**Skateboard truck for street riding: product brief**

**Who and why**
- Street skaters need a steering axle, sold singly, two to a board. They also slide on it along kerbs and rails.
- Wheels, bearings and deck screws are sold separately.

**What it must fit**
- Deck: flat underside, 216 mm wide. Four 10-32 screws on 41.3 × 54 mm, the long side along the board. With wheels fitted and the board level, nothing may stand past the deck's edges.
- Footprint on the deck: at most 60 × 85 mm, clear of the upturned ends.
- Wheels: up to 54 mm diameter and 32 mm wide, each on two 608 bearings (8 × 22 × 7 mm) with a spacer, 24 mm long in all. Standard 5/16-24 wheel nuts.
- Tools: the rider's skate tool has 9/16, 1/2 and 3/8 in sockets. A socket 13 mm across must reach all four deck nuts with the truck assembled.

**Ride**
- The deck leans at least 12° each way before a wheel touches it or metal touches metal inside the truck.
- At 12° of lean the axle steers at least 10°.
- It returns to straight by itself. The rider can change the stiffness with the skate tool, and the setting stays put.
- Deck underside to axle centre: at most 58 mm.
- Mass: at most 450 g.

**Loads, without permanent bending**
- 100 kg rider standing on one truck: 1,000 N.
- Landings: 3,000 N for a moment, shared by both wheels.
- 1,000 N on one wheel, with 500 N sideways at its tread.

**Sliding**
- Fasteners stay at least 2 mm clear of the surface being slid on.

**Environment**
- Outdoors: rain, grit, concrete and steel edges.

**Volume and cost**
- 50,000 trucks a year.
- Factory cost aim: 8 euros a truck, complete.

# The design

**Turning lean into steering**

The rider only leans, so the truck has to turn lean into yaw. If the part that carries the axle swings about a sloping line, it does both at once: tan(steer) = sin(lean) × tan(slope of the line to the deck). At 12° of lean a 40° line gives 9.9°, just short of the brief. At 45° it gives 11.7°, so I take 45°. I draw the clearances for 15° of lean, which is 21° of swing.

The wheels set the height. A 54 mm wheel, 32 mm wide, has its outer face about 103 mm from the middle. With the axle 52.5 mm below the deck, the gap at 12° is 52.5 − 103.3 sin 12° − 27 cos 12° = 4.6 mm, less 0.8 mm because the swing lifts the axle. At 47 mm the wheel would already touch. Using the full 58 mm would add clearance that the brief doesn't ask for, raise the rider and add metal.

I could hang the axle carrier on a plain hinge pin in a bonded rubber sleeve. It steers as well, but the bond fixes its stiffness and the rider has nothing to tune. Instead I locate the carrier, the hanger, at two places on the 45° line: a round stem in a plastic cup, and a ring held between two rubber bushings on a bolt, the kingpin. A nut on the kingpin squeezes both bushings and so sets the stiffness.

**A bolt between the deck and the kerb**

From the deck to the sliding face I have 52.5 + 10.25 = 62.75 mm. The kingpin is 57.3 mm long with its head. I lean it 15°, so that it stands 60° from the swing line. A 12° lean then tilts the ring 14.5° on the kingpin; upright, it would tilt only 12° and squeeze the rubber less. At 25°, with the ring in the same place, the head's pocket would reach 43 mm behind the middle of the baseplate, which now ends at 38 mm, so the plate would have to grow. At 15° the tip ends 3.9 mm inside the sliding face and the head lies 0.7 mm below the deck face.

The board bushing is 11 mm tall as fitted and the road bushing 8.5 mm. Each is moulded 1 mm taller, so the ring is preloaded from both sides. Steel coils would last longer, but in 11 mm two turns of 4 mm wire leave 3 mm of travel, and at full swing, where the ring tilts 18°, the rim needs 12.5 sin 18° = 3.9 mm. They would also damp very little. I use polyurethane rubber of 90 Shore A, poured and cured in moulds.

The lower bushing is a cone, because its washer has to swing inside the hanger. The recess there is about 25 to 27 mm from front to back, and a 29 mm washer like the upper one would not go in. Both cup washers are pressed from 1.2 mm DC01 and zinc plated.

The kingpin is cold-headed boron steel, hardened, with a 3/8-24 thread for a 9/16 in nut. A 4 mm bore saves nearly 6 g and costs 3% of the shank's bending stiffness. Thirty rolled splines, 10.1 mm over their crests, cut into a 9.6 mm hole in the baseplate. They bear over 18.3 mm, which is why the head lies so near the deck. Over 14 mm, with the ring's centre 14.9 mm below them, I estimate 244 MPa on the hole under the one-wheel load, and the casting yields at 185 MPa. The peak goes with (4 + 6a/L)/L, where L is the bearing length and a the distance from there down to the ring's centre. With 18.3 and 14.4 mm it falls by 36%, to 157 MPa. The hexagon head sits between the flats of a pocket as a second stop against turning.

**The axle and the metal round it**

The bearings fix the journals at 8 mm nominal; I grind them to 7.94. The worst bending is at the hanger's end: 1,000 N × 12.8 mm + 500 N × 27 mm = 26 Nm. Over 49 mm³ that is about 535 MPa, too much for mild steel. Hardened 42CrMo4 yields at about 900 MPa and carries it, if tempered above the 540 °C or so of the hanger's later heat treatment.

Each end needs 24 mm of bearings, two 0.8 mm washers and a 6.3 mm nut, 31.9 mm in all. I leave 33.5 mm, so the hanger is 149 mm wide on a 216 mm axle.

Here the 8 euros decide. A pressed-in axle needs an 8 mm hole drilled 149 mm deep, more than 18 diameters. I cast the hanger round the axle instead, and rolled grooves and a knurl key it. The ring's seats and the stem stay as cast.

At 50,000 a year both large pieces earn a metal die. Pressure die casting is faster, but its trapped gas blisters in solution treatment, and the strength depends on that treatment. A356 yields at about 95 MPa as cast and at least 185 MPa after T6. I estimate 135 MPa in the stem on a 3,000 N landing, so untreated metal would bend. Both pieces are therefore gravity cast in A356 and treated to T6.

The hanger's beam is 20.5 mm across. The web above it is recessed between two ribs at the front, which saves weight and needs a side core. At the back a scoop gives the socket access to the kingpin nut, and leaves 2.6 mm of aluminium behind the axle.

The baseplate is 54 × 76 mm and 6 mm thick, with one tapered block for cup and kingpin. At 5 mm I estimate 200 MPa at two fillets under the one-wheel load, which is above yield. Bending stress falls with the square of the thickness, so 6 mm brings it to 200 × (5/6)² = 139 MPa. It is faced, then drilled for the screws, the kingpin and the 16 mm cup socket. I set the front screws 17 mm ahead of the axle, so a 13 mm socket passes the beam with 0.25 mm to spare.

The cup is injection-moulded TPU with a 2 mm wall round the 12 mm stem. The four axle washers are blanked steel. The three nuts are bought thin nylon-insert locknuts, and the nylon holds the rider's setting.

**Order of assembly**

The hanger already holds its axle. Press the kingpin into the baseplate from the deck side, flats lined up with the pocket, and push in the cup. Slide on the large washer and the board bushing. Lower the ring over the kingpin while swinging the stem into the cup. Add the cone, the small washer and the nut, and tighten until 1.5 threads show. Last come the axle washers and nuts.

**Against the brief**

- **Deck fit:** footprint met, width open. The holes are 5.3 mm on 41.3 × 54, the footprint is 54 × 76, and the axle is flush with a 216 mm deck when the board is level. Screw play can still put a tip 0.2 mm past the edge, so the axle must be about 1 mm shorter. At 12° of lean the swing carries one end about 3 mm past the edge.
- **Wheels:** they fit, but one seat stays open. The outer bearing has only 3.9 of its 7 mm on the ground journal; the rest lies over the run-out and thread. The thread must start 1.5 mm further out, which gives 5.4 mm.
- **Tools:** met on drawn sizes only. Casting tolerance and screw play can use up the 0.25 mm at the front deck nuts, so the beam must be slimmer there.
- **Lean:** met at the wheel, which clears by about 4 mm at 12°; not yet shown inside the truck. There I estimate 0.4 mm left even near 15° with the nut two turns tighter, but the squash of the board bushing under the rider has to be worked in, then confirmed on samples.
- **Steer:** met, 11.7° against 10°.
- **Return and stiffness:** the nut has two turns tighter and 1.5 looser, at 1.06 mm a turn. Return and holding are to be tested.
- **Height:** met, 52.5 mm against 58.
- **Mass:** estimated at 408 g, to be weighed.
- **Standing and landing:** to be tested. The hanger's stem has margin at about 45 MPa for each 1,000 N, but only after T6, so hardness must be checked on every batch.
- **One-wheel load:** to be tested. The hanger's ring is estimated at 144 MPa. In the baseplate I expect about 139 MPa at two fillets and 157 MPa where the kingpin bears on its hole, 15% below the 185 MPa yield. The kingpin's own bending, here and on landing, has still to be worked out. The baseplate's 15% is a thin margin, and one that bends can crack and throw the rider, so the first samples must be proof loaded before release.
- **Sliding clearance:** met when new, against 2 mm. The kingpin's tip has 3.9 mm, its nut 3.4 mm when backed off level with the tip, and the corners of the axle nuts 2.9 mm.
- **Weather:** to be tested. The blackened axle will need oil. Wear on kerbs must be tested too: 0.9 mm off the hanger brings the axle nuts to the 2 mm limit.
- **Cost:** not costed. The cast-in axle, as-cast seats, pressed washers and bought nuts serve it.

Both castings also have a heavy spot, at the neck's root and at the kingpin boss. I will section the first ones there to look for voids.

design.py (build123d, millimetres) builds the pieces and their assembly, and ends with product, the parts list, where each made piece names the folder of its shop programs. Its other words: bodies: what moves as one, the first standing still; joins: how the copies of a body hold; joints: a tree, each at 0 in the pose drawn; holds_by: the pair that keeps a setting, or hand, or load; springs: their two ends; order: each copy with the way it comes from, and how far; show: about six seconds of the product at work; stands: false if it is held, hung or bolted down; mounted: what a wall, door or bench holds; comes_out: pulls right out; flexes: a piece that bends as the hinge; part_of: the larger machine; carries: the load of its use; yearly: how many are made in a year; spec: the ratings, loads, sizes and flows of such a product; turn: leaves its place by turning.

FILE: design.py
"""Street skateboard truck with a traditional hollow kingpin."""
from math import radians, tan

from build123d import *


# Steering geometry
HEIGHT = 52.5  # deck face to axle centre
RAKE = 15  # of the kingpin, from square to the deck
PIVOT_ANGLE = 45  # pivot axis to the deck; it runs through the ring's centre
RING_BACK, RING_UP = 20, 19.5  # ring centre from the axle, across and along the kingpin
STEM_ROOT, MOUTH, STEM_STRAIGHT, BALL = 35, 35.5, 37, 39.5  # from the ring's centre along the pivot axis
SWING = 21  # of the hanger each way, for 15 degrees of lean
PITCH = 25.4 / 24  # 5/16-24 and 3/8-24 UNF

# Axle, with its washers and nuts
AXLE_L, AXLE_D = 216, 7.94  # journals for 608 bearings, ends 5/16-24 UNF
AXLE_WIRE, JOURNAL_L = 8.1, 35  # only the journals are ground
AXLE_THREAD_L, TIP_CHAMFER = 10, 0.7
RUNOUT_D, RUNOUT_L, RUNOUT_CONE = 7.25, 1, 0.8  # between journal and rolled thread
KEY_X, KEY_W, KEY_D, KNURL_L = (-55, -35, 35, 55), 4, 7.3, 50  # grooves and a knurl (drawn plain) key the casting
SHIM_D, SHIM_BORE, SHIM_T = 11, 8.2, 0.8  # bears on the inner race of a 608
SHIM_X = (-94.5, -86.5, 94, 99.3)  # loose until the wheels are fitted
AXLE_NUT = (AXLE_D, 12.7, 4.2, 6.3)  # thread, across flats, height of the hexagon, height
AXLE_NUT_X = 103.5  # as shipped: run on until the nylon meets the axle's tip
WHEEL_STACK = 24  # two 608 bearings and their spacer

# Hanger
HANGER_W, BEAM_R, TAPER_L, END_DRAFT = 149, 10.25, 21, 0.2
TAPER = [(BEAM_R, BEAM_R), (9.45, 10.15), (9.1, 9.9), (8.9, 9.5), (8.7, 9.1), (8.45, 8.65), (8.2, 8.2)]  # above and below the axle, at even steps to the end
EDGE_R = 1.2  # outside edges of both castings
WEB_LEAN, WEB_FRONT = 9, 6.5  # the web's face: forward of the kingpin's direction, and ahead of the axle
LEDGE = [(4.2, 5.5), (3.2, 8.5), (0, 10.6)]  # the beam's rounded top under the web: up, ahead
LEDGE_X = (44, 58)  # it runs out under the ribs
CROWN = 5.5  # the neck is widest this far behind the web's face
NECK = [  # height, tilt, half width of the recess, half width, rib height, depth
    (1, 0, 53, 61, 2.2, 13),
    (4.2, 0, 49.5, 60.5, 2.6, 13),
    (7.2, 0, 41.5, 57, 2.6, 13.2),
    (10, 0, 32, 49, 2.4, 13.5),
    (12.8, 0, 21.5, 39, 2.2, 14),
    (15.5, 1, 12.5, 28.5, 2, 14.6),
    (18.3, 4, 7.3, 18, 1.8, 15),
    (21.5, 10, 4.5, 11.3, 1.6, 15.3),
    (25, 20, 2.9, 8, 1.5, 15.3),
    (28.5, 32, 1.9, 6.8, 1.2, 14.8),
]
STEM_D, STEM_FRONT = 12, 30  # in the cup; the web's face runs into this many degrees of it
RING_R, RING_WEB, OPENING_D, OPENING_DRAFT = 17.5, 3, 16, 0.3
SEAT_D, SEAT_FLARE, SEAT_CORNER, SCOOP_W, SCOOP_DRAFT = 25.4, 3, 1.5, 52, 1
RING_TOP, RING_UNDER = RING_UP + 3.5, RING_UP - 6
YOKE = [(RING_TOP, 18, RING_R, 19.5), (RING_UNDER, 17.5, 19.3, 20.5), (-1, 14, 29, 22)]  # up, back, half width, half depth; a 13.5 socket passes it to the rear deck nuts
YOKE_FOOT, YOKE_KNEE, KNEE_R, YOKE_ROOT = (8, -2), 40, 15, 3  # its underside, from the beam up to the ring's rear, so that a skirt braces each side of the ring

# Bushings, cup washers and pivot cup
BUSH_D, BUSH_BORE, BUSH_DRAFT, BUSH_BAND, BUSH_EDGE, BUSH_FOOT = 25, 9.7, 0.15, 2.5, 1.5, 2.2
BARREL_H, BARREL_D = 11, 24.6  # fitted height and small end
CONE_H, CONE_D = 8.5, 17.5
PRELOAD = 1  # a bushing's free height over its fitted one, drawn half into its cup washer and half into the ring
WASHER_T, WASHER_BORE, WASHER_BEND, WASHER_RIM = 1.2, 9.8, 2.4, 1.8  # the rim as drawn out, before trimming
LARGE_WASHER = (21.5, 80, 29, 3.8)  # flat floor, angle of the rim, trimmed diameter and height
SMALL_WASHER = (15.4, 55, 21.8, 2.6)  # its rim flares wider than the cone, so that the edge stays off the urethane
SOCKET_D, SOCKET_DEPTH, DRILL_POINT = 16, 8.5, 118
SOCKET_POINT = SOCKET_D / 2 / tan(radians(DRILL_POINT / 2))
CUP_GRIP, CUP_CORNER, CUP_TIP = 0.1, 3, 1  # the cup's bore has the stem's size, and pressing it in closes it snugly
BEAD_H, BEAD_R = 0.2, 1  # a ring on the cup that grips the socket
LIP_D, LIP_T, LEAD_IN = 17.6, 0.8, 0.6

# Kingpin and its nut
PIN_D, PIN_L, PIN_BORE, PIN_THREAD_L = 9.52, 52.8, 4, 16  # 3/8-24 UNF; the tip passes the nut by 1.5 threads and lies 3.9 inside the grinding face
HEAD_FLATS, HEAD_R, HEAD_H, HEAD_CHAMFER, HEAD_ROOT = 14.3, 8.5, 4.5, 1, 0.5  # 9/16 inch hexagon, trimmed from a round head
FACE_D, FACE_H = 13.2, 0.5  # bearing face under the head
SPLINE_TEETH, SPLINE_CREST, PIN_HOLE, PIN_MOUTH = 30, 10.1, 9.6, 10.6  # the rolled crests cut 0.25 a side into the drilled hole
SPLINE_D, SPLINE_L, SPLINE_CONE = 9.7, 18.8, 0.5  # the splines are drawn plain, at the diameter that they are rolled on
PIN_NUT = (PIN_D, 14.3, 4.7, 6.8)
HEAD_SEAT = 33.2  # the three seats lie along the kingpin from the ring's centre
BOSS_SEAT = RING_WEB / 2 + BARREL_H + WASHER_T
NUT_SEAT = -RING_WEB / 2 - CONE_H - WASHER_T

# Baseplate, from the middle of its deck face
PLATE_W, PLATE_L, PLATE_T, PLATE_CORNER, PLATE_BACK = 54, 76, 6, 3.5, 8.5  # a 13.5 socket passes the beam to the front deck nuts
DECK_HOLES, DECK_HOLE_D, HOLES_BACK = (41.3, 54), 5.3, 1.5  # standard deck pattern, for 10-32 or M5 screws
DRAFT, ROOT_R, CORNER_R = 4, 3, 1.5
NOSE_W, TAIL_W, BLOCK_H = 22, 26, 30  # the block that gives pivot housing and kingpin boss
BROW, CHIN_L, MOUTH_LAND = 8, 8, 9.3  # the housing's front is upright down to the brow, then slopes to the chin
SADDLE, BOSS_R, BOSS_DRAFT, SCALLOP_D = 11, 11, 1.5, 16.6
POCKET, POCKET_Y, POCKET_ROOT = (15.5, 21, 6), 24.8, 0.8  # sinks the kingpin's head and holds two of its flats
POCKET_FLOOR = (14.8, 18, 5.5)  # round the kingpin; the rear wall leans with it, so that the head's corner passes
HOLLOW, HOLLOW_Y, HOLLOW_DEPTH = (14, 10, 3), -27.5, 7.5  # cores out the pivot housing from the deck side

AXLE = Pos(0, 0, BEAM_R)
HANGER = AXLE * Rot(-RAKE, 0, 0)  # z along the kingpin
PLATE = AXLE * Pos(0, PLATE_BACK, HEIGHT)
RING = Pos(0, RING_BACK, RING_UP)  # this and the next two lie in the hanger
PIVOT = RING * Rot(90 - PIVOT_ANGLE + RAKE, 0, 0)  # z along the stem
WEB = Rot(90 + WEB_LEAN, 0, 0)  # y up the web, z ahead
PLATE_PIN, PLATE_PIVOT = (PLATE.inverse() * HANGER * place for place in (RING, PIVOT))
BELOW, ABOVE = ((Align.CENTER, Align.CENTER, z) for z in (Align.MAX, Align.MIN))


def spot(place, *xyz):
    return (place * Pos(*xyz)).position


def side(place, y, z):
    """A point of that frame in the side view."""
    point = spot(place, 0, y, z)
    return point.Y, point.Z


def neck_frame(up, tilt):
    """On the web's face, with y running back through the neck."""
    return WEB * Pos(0, up, WEB_FRONT) * Rot(tilt - 90, 0, 0)


def make_axle():
    end, r = AXLE_L / 2, AXLE_D / 2
    thread, journal = end - AXLE_THREAD_L, end - JOURNAL_L
    with BuildPart() as axle:
        with BuildSketch(Plane.XZ):
            Polygon((0, 0), (AXLE_WIRE / 2, 0), (AXLE_WIRE / 2, journal), (r, journal), (r, thread - RUNOUT_L - RUNOUT_CONE),
                    (RUNOUT_D / 2, thread - RUNOUT_L), (RUNOUT_D / 2, thread), (r, thread), (r, end - TIP_CHAMFER), (r - TIP_CHAMFER, end),
                    (0, end), align=None)
            mirror(about=Plane.XZ)
            with Locations(*[(KEY_D / 2, x) for x in KEY_X]):
                Rectangle(r, KEY_W, align=(Align.MIN, Align.CENTER), mode=Mode.SUBTRACT)
        revolve(axis=Axis.Z)
    return axle.part


def make_hanger():
    end, rear = HANGER_W / 2, RING_BACK + 2 * RING_R
    stem = Face(Wire([CenterArc((0, 0), STEM_D / 2, STEM_FRONT / 2 - 90, arc) for arc in (360 - STEM_FRONT, -STEM_FRONT)]))
    # Recessed web with a rib along each edge, flowing up into the neck; a spine runs down its back to the ring
    with BuildPart() as neck:
        for up, tilt, inner, outer, rib, depth in NECK:
            band = outer - inner
            with BuildSketch(Plane(neck_frame(up, tilt))):
                with BuildLine():
                    wall = Bezier((inner, 0), (inner + band / 8, 0), (inner + band / 8, -rib), (inner + band / 3, -rib))
                    flank = Bezier(wall @ 1, (outer - band / 5, -rib), (outer, CROWN / 4), (outer, CROWN))
                    Bezier(flank @ 1, (outer, CROWN * 1.5), ((outer + 1.5 * CROWN) / 3, CROWN * 1.7), ((outer + STEM_D) / 4, depth), (0, depth))
                    mirror(about=Plane.YZ)
                    Line((-inner, 0), (inner, 0))
                make_face()
        # It bends forward and runs round into the stem with no step
        add([PIVOT * Pos(0, 0, along) * stem for along in (STEM_ROOT, STEM_STRAIGHT)])
        loft()
    # Ring, spreading down onto the beam
    with BuildPart() as yoke:
        for up, back, width, depth in YOKE:
            with BuildSketch(Plane(Pos(0, back, up))):
                Ellipse(1, 1, rotation=-90)
                scale(by=(width, depth, 1))
        loft()
        fillet(yoke.edges().sort_by(Axis.Z)[-1], EDGE_R)
        with BuildSketch(Plane.YZ):
            with BuildLine():
                underside = FilletPolyline(YOKE_FOOT, (YOKE_KNEE, RING_UNDER), (rear, RING_UNDER), radius=KNEE_R)
                Polyline(underside @ 1, (rear, YOKE_FOOT[1]), YOKE_FOOT)
            make_face()
        extrude(amount=end, both=True, mode=Mode.SUBTRACT)
        fillet([e for e in yoke.edges(Select.LAST) if e.geom_type != GeomType.LINE and e.center().Z > 0], EDGE_R)
    # The road bushing's seat, opening into a scoop for the nut and its socket
    with BuildPart() as scoop:
        with BuildSketch(Plane(RING).offset(-RING_WEB / 2)):
            Circle(SEAT_D / 2)
        with BuildSketch(Plane(RING).offset(-RING_UP - BEAM_R)):
            Ellipse(SCOOP_W / 2, SEAT_D / 2 + SCOOP_DRAFT)
        loft()
        fillet(scoop.edges().sort_by(Axis.Z)[-1], SEAT_CORNER)
    # The beam's ends taper, with a low shoulder on top where the ribs run out
    with BuildPart() as taper:
        for n, (top, bottom) in enumerate(TAPER):
            with BuildSketch(Plane.YZ.offset(end - TAPER_L + n * (TAPER_L - END_DRAFT) / (len(TAPER) - 1))), Locations((0, (top - bottom) / 2)):
                Circle((top + bottom) / 2)
        loft()
        fillet(taper.edges().sort_by(Axis.X)[-1], EDGE_R)
        with Locations(Plane.YZ.offset(end - END_DRAFT)):
            Cone(TAPER[-1][0] - EDGE_R, AXLE_D / 2, END_DRAFT, align=ABOVE)
    # The recess reaches down into the beam
    with BuildPart() as recess:
        (_, deep), *_, (_, shallow) = LEDGE
        with BuildSketch(Plane(WEB * Plane.YZ.location)):
            with BuildLine():
                ledge = ThreePointArc(*LEDGE)
                Polyline(ledge @ 1, (RING_UP, shallow), (RING_UP, deep), ledge @ 0)
            make_face()
        extrude(amount=end, both=True)
        with BuildSketch(Plane(WEB * Plane.XZ.location)):
            Polygon((-LEDGE_X[0], deep), (LEDGE_X[0], deep), (LEDGE_X[1], shallow), (-LEDGE_X[1], shallow), align=None)
        extrude(amount=RING_UP, both=True, mode=Mode.INTERSECT)
    with BuildPart() as hanger:
        Cylinder(BEAM_R, HANGER_W - 2 * TAPER_L, rotation=(0, 90, 0))
        add([taper.part, taper.part.mirror(Plane.YZ)])
        add(yoke)
        fillet(hanger.edges(Select.NEW), YOKE_ROOT)
        add(recess, mode=Mode.SUBTRACT)
        add(neck)
        # Pivot stem with a ball end
        with Locations(PIVOT * Pos(0, 0, BALL)):
            Sphere(STEM_D / 2, arc_size1=0, align=ABOVE)
            Cylinder(STEM_D / 2, BALL - STEM_STRAIGHT, align=BELOW)
        # Kingpin opening and the board bushing's flared seat
        with BuildSketch(Plane(RING * Rot(90, 0, 0))) as seat:
            floor, edge = RING_WEB / 2, OPENING_D / 2 + OPENING_DRAFT
            Polygon((0, -floor), (edge, -floor), (OPENING_D / 2, 0), (edge, floor), (SEAT_D / 2, floor), (SEAT_D / 2 + SEAT_FLARE, BARREL_H), (0, BARREL_H), align=None)
            fillet(seat.vertices().sort_by(Axis.X)[-2], SEAT_CORNER)
        revolve(axis=Axis(RING.position, (0, 0, 1)), mode=Mode.SUBTRACT)
        add(scoop, mode=Mode.SUBTRACT)
        add(Rot(0, 90, 0) * make_axle(), mode=Mode.SUBTRACT)
    return hanger.part


def baseplate_casting():
    half = PLATE_L / 2
    brow = half - BROW * tan(radians(DRAFT))
    chin, lip = (side(PLATE_PIVOT, way * MOUTH_LAND, MOUTH) for way in (-1, 1))
    boss_front, boss_back = (side(PLATE_PIN, way * BOSS_R, BOSS_SEAT) for way in (-1, 1))
    with BuildPart() as pocket:
        with BuildSketch(), Locations((0, POCKET_Y)):
            RectangleRounded(*POCKET)
        with BuildSketch(Plane(PLATE_PIN).offset(HEAD_SEAT)):
            RectangleRounded(*POCKET_FLOOR)
        loft()
        fillet(pocket.faces().sort_by(Axis.Z)[0].edges(), POCKET_ROOT)
    with BuildPart() as hollow:
        with BuildSketch(), Locations((0, HOLLOW_Y)):
            RectangleRounded(*HOLLOW)
        extrude(amount=-HOLLOW_DEPTH, taper=DRAFT)
        fillet(hollow.faces().sort_by(Axis.Z)[0].edges(), CORNER_R)
    with BuildPart() as plate:
        with BuildSketch():
            RectangleRounded(PLATE_W, PLATE_L, PLATE_CORNER)
        extrude(amount=-PLATE_T, taper=DRAFT)
        # Pivot housing and kingpin boss: one tapered block, cut to its side view
        with BuildSketch():
            Polygon((-NOSE_W / 2, -half), (NOSE_W / 2, -half), (TAIL_W / 2, half), (-TAIL_W / 2, half), align=None)
        extrude(amount=-BLOCK_H, taper=DRAFT)
        fillet(plate.edges().group_by(Axis.Z)[2].filter_by_position(Axis.X, -TAIL_W / 2, TAIL_W / 2), ROOT_R)
        with BuildSketch(Plane.YZ):
            Polygon((-half, -BLOCK_H), (-half, -BROW), (-brow, -BROW), (chin[0] - CHIN_L, chin[1]), chin, lip, (boss_front[0] - BOSS_DRAFT, -SADDLE),
                    boss_front, boss_back, (brow, -BROW), (half, -BROW), (half, -BLOCK_H), align=None)
        extrude(amount=PLATE_W, both=True, mode=Mode.SUBTRACT)
        fillet(plate.edges().filter_by(Axis.X).filter_by_position(Axis.Z, -BLOCK_H, -(PLATE_T + BROW) / 2), CORNER_R)
        fillet(plate.edges().filter_by_position(Axis.Z, -BLOCK_H, -EDGE_R), EDGE_R)
        add([pocket.part, hollow.part], mode=Mode.SUBTRACT)
        # A scallop in the boss's front lets the socket's drill and the cup pass
        with Locations(PLATE_PIVOT):
            Cylinder(SCALLOP_D / 2, MOUTH - SOCKET_DEPTH, align=ABOVE, mode=Mode.SUBTRACT)
    return plate.part


def make_baseplate():
    casting = baseplate_casting()
    with BuildPart() as plate:
        add(casting)
        # Drilled pivot socket and kingpin hole
        with BuildSketch(Plane(PLATE_PIVOT * Pos(0, 0, MOUTH) * Rot(90, 0, 0))):
            Polygon((0, -SOCKET_DEPTH), (SOCKET_D / 2, -SOCKET_DEPTH), (SOCKET_D / 2, SOCKET_DEPTH), (0, SOCKET_DEPTH + SOCKET_POINT), align=None)
        revolve(axis=Axis(PLATE_PIVOT), mode=Mode.SUBTRACT)
        with Locations(PLATE_PIN * Pos(0, 0, HEAD_SEAT)):
            CounterSinkHole(PIN_HOLE / 2, PIN_MOUTH / 2, counter_sink_angle=90)
        with Locations((0, HOLES_BACK)), GridLocations(*DECK_HOLES, 2, 2):
            Hole(DECK_HOLE_D / 2)
    return plate.part


def make_kingpin():
    r = PIN_D / 2
    with BuildPart() as pin:
        with BuildSketch(Plane.XZ) as section:
            Polygon((0, -PIN_L), (r - TIP_CHAMFER, -PIN_L), (r, TIP_CHAMFER - PIN_L), (r, -SPLINE_L - SPLINE_CONE), (SPLINE_D / 2, -SPLINE_L), (SPLINE_D / 2, 0),
                    (FACE_D / 2, 0), (FACE_D / 2, FACE_H), (HEAD_R, FACE_H), (HEAD_R, HEAD_H - HEAD_CHAMFER), (FACE_D / 2, HEAD_H), (0, HEAD_H), align=None)
            fillet(section.vertices().group_by(Axis.Y)[4].sort_by(Axis.X)[0], HEAD_ROOT)
        revolve(axis=Axis.Z)
        with BuildSketch():
            RegularPolygon(HEAD_FLATS / 2, 6, major_radius=False)
        extrude(amount=PIN_L, both=True, mode=Mode.INTERSECT)
        Hole(PIN_BORE / 2)
    return pin.part


def bushing(height, small_d):
    """Stands on the end that sits in its cup washer; the wide end goes into the hanger's ring."""
    top = height + PRELOAD
    band_r = BUSH_D / 2 - BUSH_DRAFT * BUSH_BAND / top
    with BuildPart() as bush:
        with BuildSketch(Plane.XZ) as section:
            Polygon((BUSH_BORE / 2 + BUSH_DRAFT, 0), (small_d / 2, 0), (band_r, top - BUSH_BAND), (BUSH_D / 2, top), (BUSH_BORE / 2, top), align=None)
            fillet(section.vertices().group_by(Axis.Y)[0].sort_by(Axis.X)[-1], BUSH_FOOT)
            fillet(section.vertices().group_by(Axis.Y)[-1].sort_by(Axis.X)[-1], BUSH_EDGE)
        revolve(axis=Axis.Z)
    return bush.part


def make_board_bushing():
    return bushing(BARREL_H, BARREL_D)


def make_road_bushing():
    return bushing(CONE_H, CONE_D)


def cup_washer(floor_d, angle, d, height):
    with BuildPart() as washer:
        with BuildSketch(Plane.XZ):
            with BuildLine():
                floor = Line((WASHER_BORE / 2, 0), (floor_d / 2, 0))
                bend = JernArc(floor @ 1, floor % 1, WASHER_BEND + WASHER_T, angle)
                PolarLine(bend @ 1, WASHER_RIM, angle)
                offset(amount=WASHER_T, side=Side.LEFT)
            make_face()
            Rectangle(d, 2 * height, mode=Mode.INTERSECT)
        revolve(axis=Axis.Z)
    return washer.part


def make_large_cup_washer():
    return cup_washer(*LARGE_WASHER)


def make_small_cup_washer():
    return cup_washer(*SMALL_WASHER)


def make_pivot_cup():
    r, deep, top = (SOCKET_D + CUP_GRIP) / 2, BALL - MOUTH, SOCKET_DEPTH + SOCKET_POINT - CUP_TIP
    with BuildPart() as cup:
        with BuildSketch(Plane.XZ) as section:
            Polygon((0, -LIP_T), (LIP_D / 2, -LIP_T), (LIP_D / 2, 0), (r, 0), (r, SOCKET_DEPTH), (r * CUP_TIP / SOCKET_POINT, top), (0, top), align=None)
            fillet(section.vertices().group_by(Axis.Y)[-2], CUP_CORNER)
            with Locations((r + BEAD_H - BEAD_R, deep / 2)):
                Circle(BEAD_R)
        revolve(axis=Axis.Z)
        with Locations((0, 0, deep)):
            Sphere(STEM_D / 2, mode=Mode.SUBTRACT)
            Cylinder(STEM_D / 2, deep + LIP_T, align=BELOW, mode=Mode.SUBTRACT)
        chamfer(cup.edges().group_by(Axis.Z)[0].sort_by(SortBy.RADIUS)[0], LEAD_IN)
    return cup.part


def make_axle_washer():
    with BuildPart() as washer:
        Cylinder(SHIM_D / 2, SHIM_T, align=ABOVE)
        Hole(SHIM_BORE / 2)
    return washer.part


def make_locknut(d, flats, hexagon, height):
    # The nylon ring in the crown is drawn as one with the nut, and counted in its thread
    r, corner, bevel, crown = flats / 2, 0.6 * flats, 0.06 * flats, 0.48 * flats
    with BuildPart() as nut:
        with BuildSketch(Plane.XZ) as section:
            Polygon((d / 2, 0), (crown, 0), (corner, bevel), (corner, hexagon - bevel), (crown, hexagon), (crown, height), (d / 2, height), align=None)
            fillet(section.vertices().group_by(Axis.Y)[-1].sort_by(Axis.X)[-1], (height - hexagon) / 2)
        revolve(axis=Axis.Z)
        with BuildSketch():
            RegularPolygon(r, 6, major_radius=False)
        extrude(amount=height, mode=Mode.INTERSECT)
    return nut.part


if __name__ == "__main__":
    stack, flip = HANGER * RING, Rot(180, 0, 0)
    axle_washer, axle_nut = make_axle_washer(), make_locknut(*AXLE_NUT)
    assembly = Compound(children=[
        PLATE * make_baseplate(),  # Baseplate-1
        stack * Pos(0, 0, HEAD_SEAT) * Rot(0, 0, 90) * make_kingpin(),  # Kingpin-1
        HANGER * PIVOT * Pos(0, 0, MOUTH) * make_pivot_cup(),  # Pivot cup-1
        stack * Pos(0, 0, BOSS_SEAT) * flip * make_large_cup_washer(),  # Large cup washer-1
        stack * Pos(0, 0, BOSS_SEAT - WASHER_T + PRELOAD / 2) * flip * make_board_bushing(),  # Board bushing-1
        HANGER * make_hanger(),  # Hanger-1
        AXLE * Rot(0, 90, 0) * make_axle(),  # Axle-1
        stack * Pos(0, 0, NUT_SEAT + WASHER_T - PRELOAD / 2) * make_road_bushing(),  # Road bushing-1
        stack * Pos(0, 0, NUT_SEAT) * make_small_cup_washer(),  # Small cup washer-1
        stack * Pos(0, 0, NUT_SEAT) * flip * make_locknut(*PIN_NUT),  # Kingpin nut-1
        *[AXLE * Pos(x, 0, 0) * Rot(0, 90, 0) * axle_washer for x in SHIM_X],  # Axle washer
        *[AXLE * Rot(0, way * 90, 0) * Pos(0, 0, AXLE_NUT_X) * axle_nut for way in (-1, 1)],  # Axle nut
    ])

RING_AT, PIN_AXIS = spot(HANGER * RING, 0, 0, 0), Plane(HANGER).z_dir
PIVOT_AXIS = Plane(HANGER * PIVOT).z_dir
RIDER, GRIP, WHEEL_R = 1000, 500, 27  # newtons on one truck, down and sideways; the wheel's radius
TURN = 360 / PITCH  # degrees of a nut for each millimetre

AXLE_NUT_RANGE = [(AXLE_NUT_X - AXLE_L / 2) * TURN, (AXLE_NUT_X - HANGER_W / 2 - WHEEL_STACK - 2 * SHIM_T) * TURN]
SWING_IN = 46  # the hanger is fitted by swinging it about a point this far ahead of the ring
SHIMS, NUTS = [f"Axle washer-{n}" for n in (1, 2, 3, 4)], ["Axle nut-1", "Axle nut-2"]


def thread(male, d, start, end):
    return {"male": male, "d": d, "pitch": PITCH, "from": [0, 0, start], "to": [0, 0, end]}


product = {
    "name": "Skateboard truck",
    "yearly": 50000,

    "pieces": {
        # Both castings are A356-T6 (yield 185 MPa at least); the plans order the treatment with the casting
        "Baseplate": {"folder": "baseplate", "material": "aluminium A356", "finish": "aluminium"},
        "Hanger": {"folder": "hanger", "material": "aluminium A356", "finish": "aluminium"},
        "Axle": {"folder": "axle", "material": "alloy steel 42CrMo4", "finish": "blackened steel",
                 "threads": [thread(True, AXLE_D, way * AXLE_L / 2, way * (AXLE_L / 2 - AXLE_THREAD_L)) for way in (-1, 1)]},
        "Kingpin": {"folder": "kingpin", "material": "bolt steel 23MnB4", "finish": "zinc steel", "threads": [thread(True, PIN_D, -PIN_L, PIN_THREAD_L - PIN_L)]},
        "Pivot cup": {"folder": "pivot_cup", "material": "TPU", "finish": "black plastic"},
        "Board bushing": {"folder": "board_bushing", "material": "rubber", "finish": "black plastic"},
        "Road bushing": {"folder": "road_bushing", "material": "rubber", "finish": "black plastic"},
        "Large cup washer": {"folder": "large_cup_washer", "material": "steel DC01", "finish": "zinc steel"},
        "Small cup washer": {"folder": "small_cup_washer", "material": "steel DC01", "finish": "zinc steel"},
        "Axle washer": {"folder": "axle_washer", "material": "steel DC01", "finish": "zinc steel"},
        "Kingpin nut": {"bought": "ASME B18.16.6 thin nylon insert locknut 3/8-24 UNF", "material": "steel", "finish": "zinc steel", "grams": 5.5, "threads": [thread(False, PIN_D, 0, PIN_NUT[3])]},
        "Axle nut": {"bought": "ASME B18.16.6 thin nylon insert locknut 5/16-24 UNF", "material": "steel", "finish": "zinc steel", "grams": 3.8, "threads": [thread(False, AXLE_D, 0, AXLE_NUT[3])]},
    },
    "bodies": {
        "base": ["Baseplate-1"],
        "hanger": ["Hanger-1", "Axle-1", *SHIMS],  # the washers slide freely on the axle until a wheel is fitted
        "adjuster": ["Kingpin nut-1", "Small cup washer-1"],  # the nut pushes the washer along without turning it
        "left nut": [NUTS[0]], "right nut": [NUTS[1]],
    },
    "joins": [["Kingpin-1", "Baseplate-1", "press"], ["Pivot cup-1", "Baseplate-1", "press"],
              ["Hanger-1", "Axle-1", "overmould"]],  # the hanger is cast round the axle
    "joints": [
        # The rider's lean turns the stem in its cup, until a wheel meets the deck.
        # Both bushings flex under the ring and spring it back to the middle
        {"name": "steer", "type": "hinge", "on": "base", "moves": "hanger", "at": RING_AT, "axis": PIVOT_AXIS, "range": [-SWING, SWING],
         "holds_by": "load", "flexes": "Board bushing-1"},
        # From off the thread to two turns tighter than shipped, which doubles the squeeze; the nylon ring keeps the setting.
        {"name": "preload", "type": "screw", "on": "base", "moves": "adjuster", "at": RING_AT, "axis": PIN_AXIS, "pitch": PITCH, "range": [(HEAD_SEAT - PIN_L - NUT_SEAT) * TURN, 2 * 360],
         "comes_out": True, "holds_by": ["Kingpin nut-1", "Kingpin-1"]},
        # From off the thread down to where a wheel's bearings would stop it; the nylon ring keeps the setting
        *[{"name": name, "type": "screw", "on": "hanger", "moves": name, "at": [0, 0, BEAM_R], "axis": [inward, 0, 0], "pitch": PITCH, "range": AXLE_NUT_RANGE,
           "comes_out": True, "holds_by": [nut, "Axle-1"]} for name, nut, inward in (("left nut", NUTS[0], 1), ("right nut", NUTS[1], -1))],
    ],
    "springs": [{"copy": "Road bushing-1", "from": ["hanger", spot(HANGER * RING, 0, 0, -RING_WEB / 2)], "to": ["adjuster", spot(HANGER * RING, 0, 0, NUT_SEAT + WASHER_T)]}],
    "order": [
        {"put": ["Baseplate-1"]},
        {"put": ["Kingpin-1"], "from": PIN_AXIS, "travel": 65},
        {"put": ["Pivot cup-1"], "from": -PIVOT_AXIS, "travel": 16},
        {"put": ["Large cup washer-1"], "from": -PIN_AXIS, "travel": 40},
        {"put": ["Board bushing-1"], "from": -PIN_AXIS, "travel": 40},
        {"group": "casting", "steps": [{"put": ["Axle-1"]}, {"put": ["Hanger-1"], "from": [1, 0, 0], "travel": 190}]},  # not slid on but poured round the axle in the die
        {"put": ["@casting"], "turn": {"at": spot(HANGER * RING, 0, -SWING_IN, 0), "axis": [1, 0, 0], "angle": -17}, "path": [-1.5 * PIVOT_AXIS, -40 * PIN_AXIS]},
        {"put": ["Road bushing-1"], "from": -PIN_AXIS, "travel": 35},
        {"put": ["Small cup washer-1"], "from": -PIN_AXIS, "travel": 25},
        {"put": ["Kingpin nut-1"], "from": -PIN_AXIS, "travel": 20},
        *[{"put": [copy], "from": [-1, 0, 0], "travel": 30} for copy in (SHIMS[1], SHIMS[0], NUTS[0])],
        *[{"put": [copy], "from": [1, 0, 0], "travel": 30} for copy in (SHIMS[2], SHIMS[3], NUTS[1])],
    ],
    "show": [{"move": {"steer": SWING}, "seconds": 1.2}, {"move": {"steer": -SWING}, "seconds": 2}, {"move": {"steer": 0}, "seconds": 1.2},
             {"move": {"preload": 720, "left nut": AXLE_NUT_RANGE[1], "right nut": AXLE_NUT_RANGE[1]}, "seconds": 2}],
    "carries": [{"on": ["Axle-1"], "newtons": RIDER, "way": [0, 0, 1]}],
    "stands": False, "mounted": ["Baseplate-1"], "part_of": "skateboard",
    "spec": {"size": [220, PLATE_L, HEIGHT + BEAM_R], "grams": 408,
             "loads": [{"on": "Axle-1", "newtons": RIDER, "way": [0, 0, 1], "at": [(HANGER_W + WHEEL_STACK) / 2, 0, BEAM_R]},
                       {"on": "Axle-1", "newtons": GRIP, "way": [1, 0, 0], "at": [(HANGER_W + WHEEL_STACK) / 2, 0, BEAM_R - WHEEL_R]}]},
}
